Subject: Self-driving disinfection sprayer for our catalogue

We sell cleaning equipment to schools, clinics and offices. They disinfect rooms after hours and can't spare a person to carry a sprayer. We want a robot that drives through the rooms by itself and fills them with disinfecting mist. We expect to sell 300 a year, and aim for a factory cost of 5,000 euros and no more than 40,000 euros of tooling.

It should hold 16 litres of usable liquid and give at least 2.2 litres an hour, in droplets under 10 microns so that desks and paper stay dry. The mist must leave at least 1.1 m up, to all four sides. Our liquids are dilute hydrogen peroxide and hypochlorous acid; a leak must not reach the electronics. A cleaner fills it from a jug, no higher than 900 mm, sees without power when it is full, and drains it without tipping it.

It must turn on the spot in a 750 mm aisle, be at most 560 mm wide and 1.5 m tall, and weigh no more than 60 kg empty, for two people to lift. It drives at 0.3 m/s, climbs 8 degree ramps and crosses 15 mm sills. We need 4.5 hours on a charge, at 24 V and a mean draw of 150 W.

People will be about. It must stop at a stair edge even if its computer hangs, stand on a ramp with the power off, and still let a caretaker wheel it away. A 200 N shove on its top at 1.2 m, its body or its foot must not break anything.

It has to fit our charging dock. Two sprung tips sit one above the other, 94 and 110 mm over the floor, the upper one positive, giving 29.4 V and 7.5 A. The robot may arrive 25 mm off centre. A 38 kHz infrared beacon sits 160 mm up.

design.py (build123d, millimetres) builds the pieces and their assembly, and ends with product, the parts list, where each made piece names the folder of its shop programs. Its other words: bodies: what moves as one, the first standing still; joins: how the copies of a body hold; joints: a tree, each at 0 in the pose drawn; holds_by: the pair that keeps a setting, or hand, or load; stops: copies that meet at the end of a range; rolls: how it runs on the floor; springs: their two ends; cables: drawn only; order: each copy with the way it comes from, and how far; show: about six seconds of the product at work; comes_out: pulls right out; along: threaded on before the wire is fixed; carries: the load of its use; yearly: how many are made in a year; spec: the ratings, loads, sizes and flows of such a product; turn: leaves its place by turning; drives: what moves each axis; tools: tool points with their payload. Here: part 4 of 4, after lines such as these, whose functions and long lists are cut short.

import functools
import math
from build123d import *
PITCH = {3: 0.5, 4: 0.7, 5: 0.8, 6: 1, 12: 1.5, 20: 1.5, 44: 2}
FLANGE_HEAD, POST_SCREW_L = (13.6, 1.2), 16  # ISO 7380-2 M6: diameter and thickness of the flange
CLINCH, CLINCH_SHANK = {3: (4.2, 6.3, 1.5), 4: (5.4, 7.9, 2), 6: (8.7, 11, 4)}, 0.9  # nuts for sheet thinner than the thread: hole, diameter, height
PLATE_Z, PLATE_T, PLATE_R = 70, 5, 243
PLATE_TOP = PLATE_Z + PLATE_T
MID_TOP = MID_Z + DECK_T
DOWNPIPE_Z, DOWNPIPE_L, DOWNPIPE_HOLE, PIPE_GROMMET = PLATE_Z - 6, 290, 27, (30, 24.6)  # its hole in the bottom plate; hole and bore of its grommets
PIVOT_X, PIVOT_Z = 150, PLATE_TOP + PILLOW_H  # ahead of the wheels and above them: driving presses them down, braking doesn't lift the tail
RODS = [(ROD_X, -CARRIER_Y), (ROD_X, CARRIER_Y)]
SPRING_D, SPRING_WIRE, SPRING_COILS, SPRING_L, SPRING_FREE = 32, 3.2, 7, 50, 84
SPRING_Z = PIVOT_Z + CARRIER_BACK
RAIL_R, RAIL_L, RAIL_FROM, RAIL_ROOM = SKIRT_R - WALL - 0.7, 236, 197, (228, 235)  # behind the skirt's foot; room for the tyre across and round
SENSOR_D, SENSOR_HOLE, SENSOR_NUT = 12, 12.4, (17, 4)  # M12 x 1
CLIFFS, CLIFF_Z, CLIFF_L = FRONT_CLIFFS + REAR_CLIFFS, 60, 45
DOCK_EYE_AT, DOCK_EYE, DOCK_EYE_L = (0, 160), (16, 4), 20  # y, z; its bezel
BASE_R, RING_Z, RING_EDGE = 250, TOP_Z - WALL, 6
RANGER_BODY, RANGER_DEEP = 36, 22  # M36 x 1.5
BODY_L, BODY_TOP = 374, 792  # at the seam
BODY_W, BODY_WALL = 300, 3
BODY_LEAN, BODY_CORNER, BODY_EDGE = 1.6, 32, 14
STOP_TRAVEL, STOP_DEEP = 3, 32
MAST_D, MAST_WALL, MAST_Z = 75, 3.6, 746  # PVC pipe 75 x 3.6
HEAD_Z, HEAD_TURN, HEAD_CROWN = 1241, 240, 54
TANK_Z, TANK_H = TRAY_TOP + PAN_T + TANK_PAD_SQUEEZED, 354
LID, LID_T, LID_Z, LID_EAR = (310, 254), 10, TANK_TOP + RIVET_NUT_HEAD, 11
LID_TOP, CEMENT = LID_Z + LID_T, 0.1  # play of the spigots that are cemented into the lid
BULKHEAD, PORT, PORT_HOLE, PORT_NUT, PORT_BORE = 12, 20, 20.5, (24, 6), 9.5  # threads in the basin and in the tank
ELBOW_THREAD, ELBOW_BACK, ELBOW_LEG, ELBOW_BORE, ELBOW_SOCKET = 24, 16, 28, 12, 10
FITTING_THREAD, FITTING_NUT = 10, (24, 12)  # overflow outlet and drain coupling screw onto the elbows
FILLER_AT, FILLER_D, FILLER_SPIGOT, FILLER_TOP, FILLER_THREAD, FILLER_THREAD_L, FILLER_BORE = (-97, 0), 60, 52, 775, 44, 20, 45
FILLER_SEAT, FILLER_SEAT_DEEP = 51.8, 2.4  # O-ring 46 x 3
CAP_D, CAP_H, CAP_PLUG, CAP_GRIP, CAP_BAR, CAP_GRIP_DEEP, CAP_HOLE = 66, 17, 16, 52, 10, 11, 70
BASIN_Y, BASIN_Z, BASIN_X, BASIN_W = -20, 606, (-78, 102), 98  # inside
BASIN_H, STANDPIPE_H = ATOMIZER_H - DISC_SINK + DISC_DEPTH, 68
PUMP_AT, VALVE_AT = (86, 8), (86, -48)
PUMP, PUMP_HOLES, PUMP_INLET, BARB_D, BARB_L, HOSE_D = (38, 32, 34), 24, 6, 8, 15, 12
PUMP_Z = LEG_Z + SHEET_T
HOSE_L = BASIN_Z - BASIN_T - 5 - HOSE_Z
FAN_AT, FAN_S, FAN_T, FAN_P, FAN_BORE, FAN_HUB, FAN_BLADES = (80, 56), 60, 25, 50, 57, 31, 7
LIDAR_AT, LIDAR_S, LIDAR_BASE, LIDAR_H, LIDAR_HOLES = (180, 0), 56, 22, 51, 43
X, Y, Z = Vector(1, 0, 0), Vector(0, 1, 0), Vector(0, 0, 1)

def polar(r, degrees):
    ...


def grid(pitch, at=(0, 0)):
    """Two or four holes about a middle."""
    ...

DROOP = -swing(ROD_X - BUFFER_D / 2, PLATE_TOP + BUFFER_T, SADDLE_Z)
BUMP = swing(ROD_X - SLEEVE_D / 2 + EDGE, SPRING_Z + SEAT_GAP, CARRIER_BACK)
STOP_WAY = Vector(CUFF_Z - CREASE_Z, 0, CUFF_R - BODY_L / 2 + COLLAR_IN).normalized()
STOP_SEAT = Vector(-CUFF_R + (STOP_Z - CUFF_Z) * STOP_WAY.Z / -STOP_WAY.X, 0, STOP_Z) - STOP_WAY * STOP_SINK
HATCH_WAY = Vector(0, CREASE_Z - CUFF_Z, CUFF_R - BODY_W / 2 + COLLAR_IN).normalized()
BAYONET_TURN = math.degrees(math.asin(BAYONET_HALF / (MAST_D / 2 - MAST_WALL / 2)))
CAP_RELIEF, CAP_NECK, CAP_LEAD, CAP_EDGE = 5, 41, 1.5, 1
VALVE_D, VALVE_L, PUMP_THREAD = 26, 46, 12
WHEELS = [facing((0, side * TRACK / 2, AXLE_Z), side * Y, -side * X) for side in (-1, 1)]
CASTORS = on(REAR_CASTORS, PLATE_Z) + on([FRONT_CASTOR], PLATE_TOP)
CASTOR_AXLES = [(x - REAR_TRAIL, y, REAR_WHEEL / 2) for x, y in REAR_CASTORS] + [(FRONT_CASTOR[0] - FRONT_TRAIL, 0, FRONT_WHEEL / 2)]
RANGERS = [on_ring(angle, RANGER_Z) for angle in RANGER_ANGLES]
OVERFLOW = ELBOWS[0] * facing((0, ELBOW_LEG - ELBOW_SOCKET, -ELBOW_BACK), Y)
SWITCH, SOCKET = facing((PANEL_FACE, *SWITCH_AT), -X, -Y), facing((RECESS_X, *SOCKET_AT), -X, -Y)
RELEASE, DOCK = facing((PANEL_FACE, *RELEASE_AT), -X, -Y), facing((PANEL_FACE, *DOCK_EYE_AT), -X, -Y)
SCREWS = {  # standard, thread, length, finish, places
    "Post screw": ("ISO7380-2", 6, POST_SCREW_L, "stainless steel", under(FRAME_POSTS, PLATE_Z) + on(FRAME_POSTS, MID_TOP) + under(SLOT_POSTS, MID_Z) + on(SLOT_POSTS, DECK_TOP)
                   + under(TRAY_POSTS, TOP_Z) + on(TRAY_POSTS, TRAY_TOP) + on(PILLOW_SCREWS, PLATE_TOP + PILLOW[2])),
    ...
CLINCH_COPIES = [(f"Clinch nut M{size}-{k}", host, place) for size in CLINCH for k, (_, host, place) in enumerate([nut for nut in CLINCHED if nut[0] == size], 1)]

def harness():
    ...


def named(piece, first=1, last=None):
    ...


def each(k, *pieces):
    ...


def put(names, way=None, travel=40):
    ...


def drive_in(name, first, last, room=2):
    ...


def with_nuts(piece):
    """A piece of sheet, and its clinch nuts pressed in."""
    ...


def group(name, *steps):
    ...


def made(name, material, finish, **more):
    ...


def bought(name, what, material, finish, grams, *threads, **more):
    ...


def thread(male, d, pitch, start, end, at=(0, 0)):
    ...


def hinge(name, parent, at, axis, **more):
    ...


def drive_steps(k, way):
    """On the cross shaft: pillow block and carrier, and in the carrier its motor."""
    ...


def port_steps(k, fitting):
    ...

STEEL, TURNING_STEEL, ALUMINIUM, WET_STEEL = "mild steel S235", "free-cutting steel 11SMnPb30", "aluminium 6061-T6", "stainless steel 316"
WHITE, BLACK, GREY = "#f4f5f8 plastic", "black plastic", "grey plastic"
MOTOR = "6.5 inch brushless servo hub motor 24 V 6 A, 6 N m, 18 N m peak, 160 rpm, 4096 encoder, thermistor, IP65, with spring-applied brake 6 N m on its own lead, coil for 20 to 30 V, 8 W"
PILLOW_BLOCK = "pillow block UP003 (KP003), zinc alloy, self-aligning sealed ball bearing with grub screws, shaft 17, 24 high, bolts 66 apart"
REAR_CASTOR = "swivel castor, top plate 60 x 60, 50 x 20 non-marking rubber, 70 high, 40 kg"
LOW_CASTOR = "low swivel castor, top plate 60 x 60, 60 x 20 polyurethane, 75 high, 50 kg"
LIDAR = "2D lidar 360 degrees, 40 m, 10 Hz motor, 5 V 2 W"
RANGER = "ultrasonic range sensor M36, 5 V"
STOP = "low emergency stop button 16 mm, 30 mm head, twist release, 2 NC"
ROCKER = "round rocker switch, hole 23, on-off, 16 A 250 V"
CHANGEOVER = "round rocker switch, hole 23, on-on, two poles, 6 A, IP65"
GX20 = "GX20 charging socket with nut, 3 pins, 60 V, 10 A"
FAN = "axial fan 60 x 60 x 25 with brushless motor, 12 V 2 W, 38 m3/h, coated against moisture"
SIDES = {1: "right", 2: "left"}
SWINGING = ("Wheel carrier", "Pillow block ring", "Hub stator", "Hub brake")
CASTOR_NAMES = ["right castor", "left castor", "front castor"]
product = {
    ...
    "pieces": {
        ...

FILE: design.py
        **made("Droop buffer", "rubber NBR", "black rubber"),
        **made("Spring", "spring steel", "steel"),
        **made("Spring seat", "acetal (POM)", BLACK),
        **made("Wheel carrier", ALUMINIUM, "aluminium"),
        **made("Cross shaft", "steel C45", "blackened steel"),
        **made("Axle cap", "structural steel S355", "zinc steel"),
        **made("Battery cradle", STEEL, "zinc steel"),
        **made("Battery strap", STEEL, "zinc steel"),
        **made("Battery pad", "foam", "black foam"),
        **made("Contact block", "phenolic laminate", BLACK),
        **made("Charge contact", "brass C360", "nickel"),
        **made("Skirt hanger", STEEL, "zinc steel"),
        **made("Skirt rail", STEEL, "black paint"),
        **made("Front skirt", "ABS", WHITE),
        **made("Rear skirt", "ABS", WHITE),
        **made("Service panel", STEEL, "black paint"),
        **made("Ring", "ABS", WHITE),
        **made("Control board", "FR4", "green"),
        **made("Fog board", "FR4", "green"),
        **made("Drip pan", "PVC", WHITE),
        **made("Tank pad", "foam", "black foam"),
        **made("Tank", "HDPE", "#e8e6dc plastic"),
        **made("Tank stay", ALUMINIUM, "aluminium"),
        **made("Overflow pipe", "PVC", GREY),
        **made("Lid gasket", "foam", "black foam"),
        **made("Tank lid", "PVC", GREY),
        **made("Mast socket", "PVC", GREY),
        **made("Filler neck", "PVC", GREY, threads=[thread(False, FILLER_THREAD, PITCH[FILLER_THREAD], FILLER_TOP - LID_Z - FILLER_SEAT_DEEP, FILLER_TOP - LID_Z - FILLER_THREAD_L)]),
        **made("Cup seal", "foam", "black foam"),
        **made("Filler cap", "PP", WHITE, threads=[thread(True, FILLER_THREAD, PITCH[FILLER_THREAD], -CAP_RELIEF, -CAP_PLUG)]),
        **made("Basin rod", WET_STEEL, "stainless steel"),
        **made("Basin", "PVC", GREY),
        **made("Pump leg", WET_STEEL, "stainless steel"),
        **made("Air baffle", WET_STEEL, "stainless steel"),
        **made("Intake pipe", "PVC", GREY),
        **made("Intake seal", "foam", "black foam"),
        **made("Air filter", "foam", "grey foam"),
        **made("Shoulder", "ABS", WHITE),
        **made("Right body shell", "ABS", WHITE),
        **made("Left body shell", "ABS", WHITE),
        **made("Seam strip", "ABS", WHITE),
        **made("Level pane", "acrylic", "clear"),
        **made("Air grille", "PA12", BLACK),
        **made("Mast", "PVC", WHITE),
        **made("Mast foot", "ABS", WHITE),
        **made("Head collar", "ABS", WHITE),
        **made("Fog head", "ABS", WHITE),
        **made("Head lid", "ABS", WHITE),
        **made("Scupper", "PVC", GREY),
        **made("Downpipe", "PVC", BLACK),
        **bought("Pillow block", PILLOW_BLOCK, "zinc alloy", "zinc steel", 140),
        **bought("Pillow block ring", PILLOW_BLOCK, "bearing steel 100Cr6", "steel", 40),
        **bought("Hub stator", MOTOR, "steel", "steel", 1900),
        **bought("Hub brake", MOTOR, "steel", "blackened steel", 600),
        **bought("Hub rotor", MOTOR, "aluminium", "aluminium", 1100),
        **bought("Hub cover", MOTOR, "aluminium", "#1c2140 paint", 110),
        **bought("Hub bearing", MOTOR, "steel", "steel", 40),
        **bought("Tyre", MOTOR, "rubber", "black rubber", 560),
        **bought("Rear castor plate", REAR_CASTOR, "zinc steel", "zinc steel", 86),
        **bought("Rear castor fork", REAR_CASTOR, "zinc steel", "blackened steel", 93),
        **bought("Rear castor wheel", REAR_CASTOR, "rubber", "black rubber", 33),
        **bought("Front castor plate", LOW_CASTOR, "zinc steel", "zinc steel", 86),
        **bought("Front castor fork", LOW_CASTOR, "zinc steel", "blackened steel", 100),
        **bought("Front castor hub", LOW_CASTOR, "pa6", "light grey plastic", 28),
        **bought("Front castor tread", LOW_CASTOR, "polyurethane", "black rubber", 26),
        **bought("Battery", "lithium-ion battery 24 V 32 Ah, 40 A, with protection board in the plus, common minus, thermistor and blocking charge port", "pvc", "#1f5fbf plastic", 5500),
        **bought("Servo driver", "programmable two-channel hub servo driver 24 V, 15 A and 30 A peak a channel, CAN", "aluminium", "black anodised aluminium", 450),
        **bought("Fuse block", "fuse block 32 V with negative bus, blade fuses 40 A, 10 A, 5 A and 2 A", "pa6", BLACK, 130),
        **bought("Contactor", "two-pole DC contactor 50 A, coil for 18 to 32 V, 2 W", "pa6", GREY, 160),
        **bought("Computer", "fanless navigation computer 12 V 15 W, with Wi-Fi and inertial sensor", "aluminium", "dark grey paint", 900),
        **bought("Converter", "potted DC converter 24 V to 12 V, 5 A", "aluminium", "aluminium", 170),
        **bought("Boost converter", "potted DC converter 24 V to 36 V, 4 A", "aluminium", "aluminium", 150),
        **bought("Speaker", "loudspeaker 52 mm with ears, 4 ohm 3 W", "steel", "blackened steel", 55),
        **bought("Low light strip", "self-adhesive LED strip 8 x 2.5 in PVC sleeve, blue, 24 V 2 W, 770 long", "pvc", "#9fc4ff plastic", 20),
        **bought("High light strip", "LED strip 8 x 12 in PVC sleeve, blue, 24 V 4 W, 1530 long", "pvc", "#9fc4ff plastic", 170),
        **bought("Cuff seal", "self-adhesive closed-cell foam tape 6 x 1.5, white", "foam", "white foam", 2),
        **bought("Safety edge", "self-adhesive miniature safety edge 7 x 7, closing contact with 8.2 kohm end resistor, 570 long", "tpe", "black rubber", 30),
        **bought("Cliff sensor", "photoelectric sensor M12 x 1 with background suppression, 100 mm, 24 V 20 mA, NPN, IP67", "brass", "nickel", 18, thread(True, SENSOR_D, 1, 0, CLIFF_L - 8)),
        **bought("Dock receiver", "infrared sensor M12 x 1 for a docking beacon, 38 kHz, 3.3 V, with 3-core lead", "pc", BLACK, 4, thread(True, SENSOR_D, 1, 0, -DOCK_EYE_L)),
        **bought("Sensor nut", "sensor nut M12 x 1, 17 across flats", "brass", "nickel", 4.5, thread(False, SENSOR_D, 1, 0, SENSOR_NUT[1])),
        **bought("Lead plug", "keyed in-line plug pair M8, 4 poles, 3 A, IP67, in a self-adhesive clip", "pa6", BLACK, 8),
        **bought("Lidar base", LIDAR, "pc", BLACK, 65, *[thread(False, 3, PITCH[3], 0, 7, at) for at in grid((LIDAR_HOLES,) * 2)]),
        **bought("Lidar head", LIDAR, "pc", BLACK, 40),
        **bought("Ultrasonic sensor", RANGER, "abs", "dark grey plastic", 22, thread(True, RANGER_BODY, 1.5, 0, -RANGER_DEEP)),
        **bought("Ultrasonic sensor screen", RANGER, "stainless steel", "stainless steel", 6),
        **bought("Ultrasonic sensor nut", RANGER, "abs", BLACK, 3, thread(False, RANGER_BODY, 1.5, 0, 5)),
        **bought("Stop button body", STOP, "pa6", BLACK, 14, thread(True, 16, 1, 0, -12)),
        **bought("Stop button head", STOP, "pa6", "red plastic", 6),
        **bought("Stop button nut", STOP, "pa6", GREY, 1, thread(False, 16, 1, 0, 4)),
        **bought("Power switch", ROCKER, "pa6", BLACK, 6),
        **bought("Power switch rocker", ROCKER, "pc", BLACK, 2.5),
        **bought("Release switch", CHANGEOVER, "pa6", BLACK, 8),
        **bought("Release switch rocker", CHANGEOVER, "pc", BLACK, 2.5),
        **bought("Charge socket", GX20, "zinc alloy", "nickel", 19, thread(True, 20, 1, 0, 13)),
        **bought("Charge socket nut", GX20, "brass", "nickel", 2.4, thread(False, 20, 1, 0, 2)),
        **bought("Socket cap", "dust cap for GX20", "rubber", "#1a2260 rubber", 4),
        **bought("Grommet", "push-in rubber grommet, hole 20, bore 15, panel 3", "rubber", "black rubber", 2.2),
        **bought("Pipe grommet", "push-in grommet for 25 mm pipe, hole 30, panel 3, EPDM", "rubber EPDM", "black rubber", 3),
        **bought("Hatch plug", "blind push-in grommet with pull tab, hole 50, panel 3, white EPDM", "rubber EPDM", "white rubber", 9),
        **bought("Lead clip", "nylon P-clip 7 mm, 10 wide, M4, black", "pa6", BLACK, 0.7),
        **bought("Cable gland", "cable gland M12 x 1.5 for tapped holes, cable 3 to 6.5 mm, PVDF, IP68", "pvdf", "light grey plastic", 4, thread(True, 12, PITCH[12], 0, -8)),
        **bought("Rivet nut", "blind rivet nut M5, knurled, closed end, flat head, sheet 3-5.5, stainless A4", WET_STEEL, "stainless steel", 3.2, thread(False, 5, PITCH[5], -7, -16)),
        **bought("Atomizer", "submerged ultrasonic atomizer, four 20 mm discs, 1.7 MHz, 2.6 L/h, 36 V 3.2 A, with dry-run probe and thermal cut-out", "stainless steel 304", "stainless steel", 650),
        **bought("Pump", "submersible brushless pump 12 V 2 W, 1 L/min at 0.3 m, 8 mm barb", "pp", BLACK, 70, *[thread(False, 4, PITCH[4], 0, PUMP_THREAD, at) for at in grid((PUMP_HOLES, 0))]),
        **bought("Return valve", "potted solenoid valve 12 V 3 W, open at rest, M12 x 1.5, IP68", "pp", BLACK, 85, thread(True, BULKHEAD, PITCH[12], 0, 7)),
        **bought("Standpipe", "bulkhead standpipe M12 x 1.5, 68 high, 8 mm barb", "pp", "white plastic", 7, thread(True, BULKHEAD, PITCH[12], 0, 9)),
        **bought("Tank elbow", "bulkhead elbow M20 x 1.5, thread 24 long, solvent end for 16 mm pipe", "pvc", GREY, 25, thread(True, PORT, PITCH[PORT], 0, ELBOW_THREAD)),
        **bought("Port seal", "flat sealing washer 20 x 30 x 2, EPDM", "rubber EPDM", "black rubber", 1),
        **bought("Port nut", "lock nut M20 x 1.5, 24 across flats, PVDF", "pvdf", "white plastic", 2, thread(False, PORT, PITCH[PORT], 0, PORT_NUT[1])),
        **bought("Drain coupling", "self-closing hose coupling, female M20 x 1.5 with seal, bore 9.5", "pp", "white plastic", 14, thread(False, PORT, PITCH[PORT], 0, FITTING_THREAD)),
        **bought("Overflow outlet", "outlet elbow with non-return flap, union nut M20 x 1.5 with seal", "pp", "white plastic", 8, thread(False, PORT, PITCH[PORT], 0, FITTING_THREAD)),
        **bought("Bulkhead nut", "lock nut M12 x 1.5, polypropylene", "pp", "white plastic", 0.6, thread(False, BULKHEAD, PITCH[12], 0, 4)),
        **bought("Riser hose", "hose 8 x 12, FKM", "rubber FKM", "black rubber", 20),
        **bought("Hose clip", "one-ear hose clip 12, stainless", WET_STEEL, "stainless steel", 1.5),
        **bought("Level sensor", "reed-chain float level sensor M12 x 1.5 with seal, 340 long, 0 to 10 kohm, stainless 316", WET_STEEL, "stainless steel", 70, thread(True, 12, PITCH[12], 0, LID_T)),
        **bought("Fan frame", FAN, "pbt", BLACK, 38),
        **bought("Fan rotor", FAN, "pbt", "dark grey plastic", 26),
        **bought("Driver standoff", "brass spacer bolt M4, 35 high, stud 6, hexagon 7", "brass", "brass", 12.4, thread(True, 4, PITCH[4], 0, -6), thread(False, 4, PITCH[4], 35, 27)),
        **bought("Board standoff", "brass spacer bolt M3, 8 high, stud 6, hexagon 5.5", "brass", "brass", 1.8, thread(True, 3, PITCH[3], 0, -6), thread(False, 3, PITCH[3], 8, 2)),
        "Mast seal": {"bought": "ORING 75x2.5", "material": "rubber EPDM"},
        "Cap seal": {"bought": "ORING 46x3", "material": "rubber EPDM"},
        "Panel nut": {"bought": "ISO10511 M4"},
        **{f"Clinch nut M{size}": {"bought": f"CLINCH M{size}", "finish": "stainless steel"} for size in CLINCH},  # hardened stainless, for stainless sheet too
        **{name: {"bought": f"{standard} M{size}x{length}", "finish": finish} for name, (standard, size, length, finish, _) in SCREWS.items() if name != "Post screw"},
        **bought("Post screw", f"flanged button head screw M6 x {POST_SCREW_L}, ISO 7380-2, stainless A4", WET_STEEL, "stainless steel", 5.2, thread(True, 6, PITCH[6], 0, -POST_SCREW_L)),
    },
    "bodies": {
        "frame": ["Bottom plate-1"],
        "swing axle": ["Cross shaft-1", *each(1, *SWINGING), *each(2, *SWINGING), *named("Axle cap", 1, 4), *named("Clamp screw", 1, 16)],
        **{f"{side} wheel": each(k, "Hub rotor", "Hub cover", "Tyre") + named("Hub bearing", 2 * k - 1, 2 * k) for k, side in SIDES.items()},
        **{f"{side} castor": [f"Rear castor fork-{k}"] for k, side in SIDES.items()},
        **{f"{side} castor wheel": [f"Rear castor wheel-{k}"] for k, side in SIDES.items()},
        "front castor": ["Front castor fork-1"],
        "front castor wheel": ["Front castor hub-1", "Front castor tread-1"],
        "lidar": ["Lidar head-1"],
        "fan": ["Fan rotor-1"],
        "stop button": ["Stop button head-1"],
        "power switch": ["Power switch rocker-1"],
        "release switch": ["Release switch rocker-1"],
        "filler cap": ["Filler cap-1"],
    },
    "joins": [
        *[[name, host, "press"] for name, host, _ in CLINCH_COPIES],
        *[[name, "Tank-1", "crimp"] for name in named("Rivet nut", 1, 10)],
        *[[f"Seam strip-{k}", f"{side} body shell-1", "glue"] for k in (1, 2) for side in ("Right", "Left")],
        *[[name, f"{side} body shell-1", "glue"] for name in ("Shoulder-1", "Air grille-1") for side in ("Right", "Left")],
        ["Low light strip-1", "Front skirt-1", "glue"], ["Low light strip-2", "Rear skirt-1", "glue"], ["High light strip-1", "Module tray-1", "glue"],
        *[[name, "Bottom plate-1", "glue"] for name in named("Droop buffer", 1, 2) + named("Safety edge", 1, 2)],
        ["Battery pad-1", "Battery cradle-1", "glue"], ["Drip pan-1", "Module tray-1", "glue"],
        ["Tank pad-1", "Drip pan-1", "glue"], ["Lid gasket-1", "Tank lid-1", "glue"], ["Cup seal-1", "Filler neck-1", "glue"], ["Intake seal-1", "Left body shell-1", "glue"],  # self-adhesive
        ["Cuff seal-1", "High light strip-1", "glue"], ["Lead plug-1", "Module tray-1", "glue"], ["Lead plug-2", "Module tray-1", "glue"],  # self-adhesive
        ["Intake pipe-1", "Tank lid-1", "glue"], ["Overflow pipe-1", "Tank elbow-1", "glue"], ["Level pane-1", "Left body shell-1", "glue"], ["Air filter-1", "Intake pipe-1", "press"],
        ["Mast socket-1", "Tank lid-1", "glue"], ["Filler neck-1", "Tank lid-1", "glue"], ["Mast foot-1", "Mast-1", "glue"], ["Fog head-1", "Head collar-1", "glue"], ["Head lid-1", "Fog head-1", "glue"],
        # The mast locks on its pin. The head is a push fit: a hand turns it on its O-ring to aim it, or pulls it off
        ["Mast seal-1", "Mast-1", "press"], ["Mast seal-1", "Mast socket-1", "press"], ["Mast seal-2", "Mast-1", "press"], ["Mast seal-2", "Head collar-1", "press"], ["Cap seal-1", "Filler neck-1", "press"],
        ["Grommet-1", "Middle deck-1", "snap"], ["Grommet-2", "Module tray-1", "snap"], ["Grommet-3", "Module tray-1", "snap"],
        ["Pipe grommet-1", "Middle deck-1", "snap"], ["Pipe grommet-2", "Top deck-1", "snap"], *[["Downpipe-1", name, "press"] for name in named("Pipe grommet", 1, 2)],
        ["Scupper-1", "Drip pan-1", "glue"], ["Hatch plug-1", "Shoulder-1", "snap"],
        ["Power switch-1", "Service panel-1", "snap"], ["Release switch-1", "Service panel-1", "snap"], ["Socket cap-1", "Charge socket-1", "press"],
        ["Riser hose-1", "Pump-1", "press"], ["Riser hose-1", "Standpipe-1", "press"], ["Hose clip-1", "Riser hose-1", "crimp"], ["Hose clip-2", "Riser hose-1", "crimp"],
    ],
    "joints": [
        {**hinge("swing axle", "frame", (PIVOT_X, 0, PIVOT_Z), Y, range=[-DROOP, BUMP]), "name": "suspension"},
        *[hinge(f"{side} wheel", "swing axle", WHEELS[k - 1].position, Y) for k, side in SIDES.items()],
        *[hinge(name, "frame", place.position, Z) for name, place in zip(CASTOR_NAMES, CASTORS)],
        *[hinge(f"{name} wheel", name, at, Y) for name, at in zip(CASTOR_NAMES, CASTOR_AXLES)],
        hinge("lidar", "frame", (*LIDAR_AT, MID_TOP + LIDAR_BASE), Z),
        hinge("fan", "frame", (*FAN_AT, LID_TOP), Z),
        hinge("power switch", "frame", SWITCH.position, Y, range=[0, 20]),
        hinge("release switch", "frame", RELEASE.position, Y, range=[0, 20]),
        {"name": "stop button", "type": "slide", "on": "frame", "moves": "stop button", "at": list(STOP_SEAT), "axis": list(-STOP_WAY), "range": [0, STOP_TRAVEL], "holds_by": ["Stop button head-1", "Stop button body-1"]},
        {"name": "filler cap", "type": "screw", "on": "frame", "moves": "filler cap", "at": [*FILLER_AT, FILLER_TOP], "axis": list(Z), "pitch": PITCH[FILLER_THREAD], "range": [0, 2520], "comes_out": True},
    ],
    "stops": [{"joint": "suspension", "at": BUMP, "between": ["Wheel carrier-1", "Spring seat-1"]}, {"joint": "suspension", "at": -DROOP, "between": ["Wheel carrier-1", "Droop buffer-1"]}],
    "springs": [{"copy": f"Spring-{k}", "from": ["frame", [x, y, SPRING_Z + SPRING_L]], "to": ["swing axle", [x, y, SPRING_Z]]} for k, (x, y) in enumerate(RODS, 1)],
    "drives": [
        *[{"joint": f"{side} wheel", "by": each(k, "Hub stator", "Hub rotor"), "rated": 6, "peak": 18, "speed": 960, "brake": True} for k, side in SIDES.items()],
        {"joint": "lidar", "by": ["Lidar base-1", "Lidar head-1"], "rated": 0.005, "peak": 0.01, "speed": 3600, "brake": False},
        {"joint": "fan", "by": ["Fan frame-1", "Fan rotor-1"], "rated": 0.002, "peak": 0.004, "speed": 27000, "brake": False},
    ],
    "rolls": {"along": list(X),
              "wheels": [["right wheel", "Tyre-1"], ["left wheel", "Tyre-2"], ["right castor wheel", "Rear castor wheel-1"], ["left castor wheel", "Rear castor wheel-2"], ["front castor wheel", "Front castor tread-1"]]},
    "tools": [{"on": "Tank-1", "at": [0, 0, 490], "payload_kg": 16}],
    "carries": [{"on": ["Tank-1"], "newtons": 160}],
    # Rails, all from the 24 V 32 Ah battery through the fuse block; the dock's contacts and the hand socket feed its charge port with 29.4 V, 7.5 A.
    #   Drive, 24 V, 40 A fuse: contactor pole 1, 6 mm2, servo driver. One 7 mm lead to each hub motor holds its phases (18 A peak), encoder and thermistor.
    #   Fog, 24 V, 10 A fuse: contactor pole 2, AWG 16 (the most that a JST VH takes), fog board.
    #     It switches the boost converter (5.2 A), which gives the atomizer 36 V, 3.2 A. Its own
    #     regulator makes 12 V, 1 A for fan (0.17 A), pump (0.17 A) and return valve (0.25 A), which are switched on and off, not pulsed. It reads the
    #     level sensor from empty to full, and talks to the control board by a serial link.
    #   Logic, 24 V, 5 A fuse: power switch, 1 mm2, control board. It makes 5 V, 1 A and 3.3 V for itself and the three ultrasonic sensors, pulses the
    #     three light strips down to 24 V (0.35 A), commands the servo driver by CAN, and feeds the converter. It reads the eight cliff sensors
    #     (24 V, 0.16 A), both safety edges and the dock's receiver.
    #   12 V, 5 A from the converter: computer, which feeds lidar (5 V, 0.4 A) and speaker.
    #   Stop chain, from the logic rail, 1 A: release switch, an opening contact of the stop button, and a MOSFET that cliff sensors and safety edges
    #     hold on without the controller. It alone feeds the contactor's coil and, each by a lead of its own, both brakes; all three bear the full 29.4 V.
    #     At the button, a drop, a touch or a broken lead they lose their feed together, and act in 30 ms. The controller has a second switch for each,
    #     and reads back the button's other contact and both feeds.
    #   Release, 24 V, 2 A fuse, ahead of the power switch: set to push, the release switch feeds the brakes (0.7 A) and breaks the stop chain, so a robot
    #     that is stopped or switched off can be wheeled, and can't drive. It shuts down with a tenth of its charge kept for that.
    #     If the battery has cut out, a small one feeds the release switch by the hand socket's third pin and the common minus. A diode in each feed keeps them apart.
    # The brakes give 145 N at the tyres, which takes a friction of 0.49. At 0.3 the tyres give 99 N, and the filled robot needs 95 to stand on 8 degrees.
    # From 0.3 m/s it stops in 31 mm dry and 41 mm at 0.3, where the cliff sensors lead the castors by 64 in front and 73 in reverse.
    # After a change of direction they lead by 16 and 27 until the castors have swung round, so the driver itself allows 0.1 m/s for the first 250, and 0.05 m/s in reverse.
    # The safety edges lie flush under the skirt, and find only what is too low for lidar and ultrasonic sensors; they have no travel to stop in.
    # Within 0.3 m of anything those see, it slows to 0.05 m/s (0.09 J), and the driver stops at a stall.
    # On each board, leads whose swap would do harm have plugs of another series or number of poles: JST VH for power, XH for 12 V and 24 V,
    #   XA for stop button, contactor and brakes, PH for 5 V and less.
    # The leads of the skirts have a plug in line, and the harness is tied to posts and decks every 150; neither is drawn
    "cables": harness(),
    # In service, wheels and castors come off from below. Behind the skirts lie fuses, contactor, driver and lidar; with driver and straps off, the battery
    # lifts 30 and slides out to the front, under the harness. Mast and four screws free the cover, and four more the fog module, over computer and control board.
    # Liquid passes the tray only inside scupper and downpipe, which ends under the bottom plate. The tank is drained by a hose through the hatch.
    # The base's leads are fed up through its grommets with the module held 100 high, and all are plugged in on top of it.
    "order": [
        *with_nuts("Bottom plate-1"),
        *[put(each(k, "Rear castor plate", "Rear castor fork", "Rear castor wheel"), -Z) for k in (1, 2)], *drive_in("Castor screw", 1, 8),
        group("bridge", *with_nuts("Castor bridge-1")), put("@bridge", Z), put(named("Skirt rail", 1, 3), Z), *drive_in("Strap screw", 5, 14),
        put(each(1, "Front castor plate", "Front castor fork", "Front castor hub", "Front castor tread"), -Z), *drive_in("Castor screw", 9, 12, 70),
        put(named("Cliff sensor", 1, 8), Z), put(named("Sensor nut", 1, 8), Z), put(named("Sensor nut", 9, 16), -Z), put("Safety edge-1", X), put("Safety edge-2", -X),
        put(named("Guide rod", 1, 2), Z), *drive_in("Foot screw", 1, 2), put(named("Droop buffer", 1, 2), Z, 100),
        group("swing axle", put("Cross shaft-1"), *drive_steps(1, -Y), *drive_steps(2, Y)), put("@swing axle", Z, 170), *drive_in("Post screw", 25, 28),

        put(named("Spring", 1, 2), Z, 60), put(named("Spring seat", 1, 2), Z), *drive_in("Seat screw", 1, 2),
        put("Battery cradle-1", Z), put("Battery pad-1", Z), put("Battery-1", Z, 160), put(named("Battery strap", 1, 2), Z, 160), *drive_in("Strap screw", 1, 4),
        put(named("Driver standoff", 1, 4), Z), put(["Servo driver-1", "Fuse block-1", "Contactor-1"], Z, 160), *drive_in("Unit screw", 1, 8),
        group("contacts", put("Contact block-1"), put(named("Charge contact", 1, 2), -X), *drive_in("Contact screw", 1, 4)), put("@contacts", Z, 160), *drive_in("Foot screw", 3, 4),
        put(named("Frame post", 1, 4), Z, 160), *drive_in("Post screw", 1, 4),
        *[group(f"{side} hanger", *with_nuts(f"Skirt hanger-{k}")) for k, side in SIDES.items()],
        group("middle deck", *with_nuts("Middle deck-1"), put("@right hanger", -Z), put("@left hanger", -Z), *drive_in("Cover screw", 1, 4), put(named("Slot post", 1, 4), Z), *drive_in("Post screw", 9, 12),
              put(named("Lead clip", 1, 2), -Z), *drive_in("Unit screw", 19, 20), put(["Lidar base-1", "Lidar head-1"], Z), *drive_in("Lidar screw", 1, 4), put(["Grommet-1", "Pipe grommet-1"], Z)),
        put("@middle deck", Z, 130), *drive_in("Post screw", 5, 8),
        group("front skirt", put("Front skirt-1"), put("Low light strip-1", X)), put("@front skirt", X, 260),
        group("rear skirt", put("Rear skirt-1"), put("Low light strip-2", -X), put("Service panel-1", -X), *drive_in("Panel screw", 1, 4), put(named("Panel nut", 1, 4), X),
              *[put(each(1, switch, f"{switch} rocker"), -X) for switch in ("Power switch", "Release switch")],
              put("Charge socket-1", X), put("Charge socket nut-1", -X), put("Socket cap-1", -X), put("Dock receiver-1", -X), put("Sensor nut-17", X)),
        put("@rear skirt", -X, 260), *drive_in("Cover screw", 11, 14), *drive_in("Unit screw", 21, 24), *drive_in("Seam screw", 1, 2),
        put("Cable duct-1", Z),
        group("top deck", *with_nuts("Top deck-1"), put(named("Tray post", 1, 4), Z), *drive_in("Post screw", 17, 20), put("Pipe grommet-2", Z), put("Ring-1", -Z, 80), *drive_in("Cover screw", 5, 10),
              *[step for k, place in enumerate(RANGERS, 1) for step in (put(each(k, "Ultrasonic sensor", "Ultrasonic sensor screen"), place.z_axis.direction), put(f"Ultrasonic sensor nut-{k}", -place.z_axis.direction, 25))]),
        put("@top deck", Z), *drive_in("Post screw", 13, 16), put("Downpipe-1", Z, DOWNPIPE_L + 10),
        put(["Computer-1", "Converter-1", "Speaker-1"], Z, 70), *drive_in("Unit screw", 9, 16, 70),
        put(named("Board standoff", 1, 4), Z), put("Control board-1", Z, 70), *drive_in("Board screw", 1, 4),
        group("basin", put("Basin-1"), put(["Standpipe-1", "Return valve-1"], -Z, 75), put(named("Bulkhead nut", 1, 2), Z, 75), put("Atomizer-1", Z, 70), put(named("Basin rod", 1, 4), Z, 70), *drive_in("Basin screw", 1, 4)),
        group("pump", *with_nuts("Pump leg-1"), put("Pump-1", Z), *drive_in("Basin screw", 5, 6), put("Riser hose-1", Z, 25), put("Hose clip-1", Z, HOSE_L), put("Hose clip-2", Z, 15)),
        group("baffle", *with_nuts("Air baffle-1")),
        group("lid", put("Tank lid-1"), put("Lid gasket-1", -Z), put("Level sensor-1", -Z), put("Mast socket-1", Z), *drive_in("Mast pin", 1, 1), put("Mast seal-1", Z), put(named("Cable gland", 1, 3), Z),
              put(["Fan frame-1", "Fan rotor-1"], Z), put("@baffle", -Z), *drive_in("Fan screw", 1, 4), put("@basin", -Z, 70), *drive_in("Rod screw", 1, 4), put("Filler neck-1", Z), put("Cup seal-1", Z),
              {"put": ["@pump"], "path": [[0, 0, -20], [120, 0, 0]]}, *drive_in("Rod screw", 5, 6), put("Intake pipe-1", Z), put("Air filter-1", Z)),
        group("tank", put("Tank-1"), put(named("Rivet nut", 1, 10), Z), *port_steps(1, "Overflow outlet-1"), *port_steps(2, "Drain coupling-1"),
              {"put": ["Overflow pipe-1"], "path": [list(OVERFLOW.z_axis.direction * 15), [0, -40, 0], [0, 0, TANK_H]]}, put("@lid", Z, 380), *drive_in("Lid screw", 1, 10)),
        group("pan", put("Drip pan-1"), put("Scupper-1", -Z)),
        group("fog module", *with_nuts("Module tray-1"), put(named("Shoulder bracket", 1, 4) + named("Tank stay", 1, 4), Z), *drive_in("Foot screw", 5, 16), put(named("Grommet", 2, 3) + named("Lead plug", 1, 2), Z),
              put(named("Board standoff", 5, 8), Z), put(["Fog board-1", "Boost converter-1"], Z), *drive_in("Board screw", 5, 8), *drive_in("Unit screw", 17, 18),
              put("@pan", Z, 400), put("High light strip-1", Z, 380), put(["Tank pad-1", "Cuff seal-1"], Z, 380), put("@tank", Z, 400), *drive_in("Stay screw", 1, 4)),
        put("@fog module", Z), *drive_in("Post screw", 21, 24),
        group("left shell", put("Left body shell-1"), put("Level pane-1", -Y), put("Intake seal-1", -Z)),
        group("cover", put("Shoulder-1"), put(["Stop button body-1", "Stop button head-1"], STOP_WAY), put("Stop button nut-1", -STOP_WAY, 35), put("Hatch plug-1", HATCH_WAY),
              put("Right body shell-1", -Y, 160), put("Seam strip-1", Y, 20), put("Seam strip-2", Y, 20), put("@left shell", Y, 160), put("Air grille-1", -X)),
        put("@cover", Z, 440), *drive_in("Panel screw", 5, 8),
        {**put("Mast-1", Z, 60), "turn": {"at": [0, 0, MAST_Z], "axis": list(Z), "angle": -2 * BAYONET_TURN}}, put("Mast foot-1", Z, 470),
        group("head", put("Head collar-1"), put("Mast seal-2", -Z), put("Fog head-1", Z), put("Head lid-1", Z, 60)), put("@head", Z),
        put("Cap seal-1", Z), put("Filler cap-1", Z),
    ],
    "show": [
        {"light": True, "seconds": 0.5},
        {"move": {"roll": 600, "lidar": 1440, "fan": 1440}, "seconds": 2, "steady": True},
        {"move": {"suspension": BUMP, "lidar": 1800, "fan": 1800}, "seconds": 0.5},
        {"move": {"suspension": 0, "lidar": 2160, "fan": 2160}, "seconds": 0.5},
        {"move": {**{name: 180 for name in CASTOR_NAMES}, "roll": 520, "lidar": 2700, "fan": 2700}, "seconds": 0.8},
        {"move": {"roll": 0, "lidar": 3960, "fan": 3960}, "seconds": 1.8, "steady": True},
    ],
    "spec": {
        "size": [2 * BASE_R, 2 * BASE_R, 1340], "grams": 48400, "volts": 24, "watts": 150, "run_hours": 4.5,
        "flows": [{"of": "air", "bar": 0.001, "in": [FAN_AT[0], FAN_AT[1], LID_Z + 4], "out": [*polar(80, HEAD_TURN), HEAD_Z + 73], "bore": 20},
                  {"of": "water", "bar": 0.04, "in": [PUMP_AT[0], PUMP_AT[1] + 10, PUMP_Z + PUMP_INLET], "out": [*PUMP_AT, BASIN_Z + BASIN_H], "bore": 5}],
        "loads": [{"on": "Mast-1", "newtons": 200, "way": list(Y), "at": [0, -MAST_D / 2, 1200]},  # a hand's push on mast, body and skirt
                  {"on": "Right body shell-1", "newtons": 200, "way": list(Y), "at": [0, -BODY_W / 2, BODY_TOP - BODY_CORNER]},
                  {"on": "Skirt rail-1", "newtons": 200, "way": list(Y), "at": [0, -RAIL_R, PLATE_TOP + PLATE_T / 2]}],
    },
}
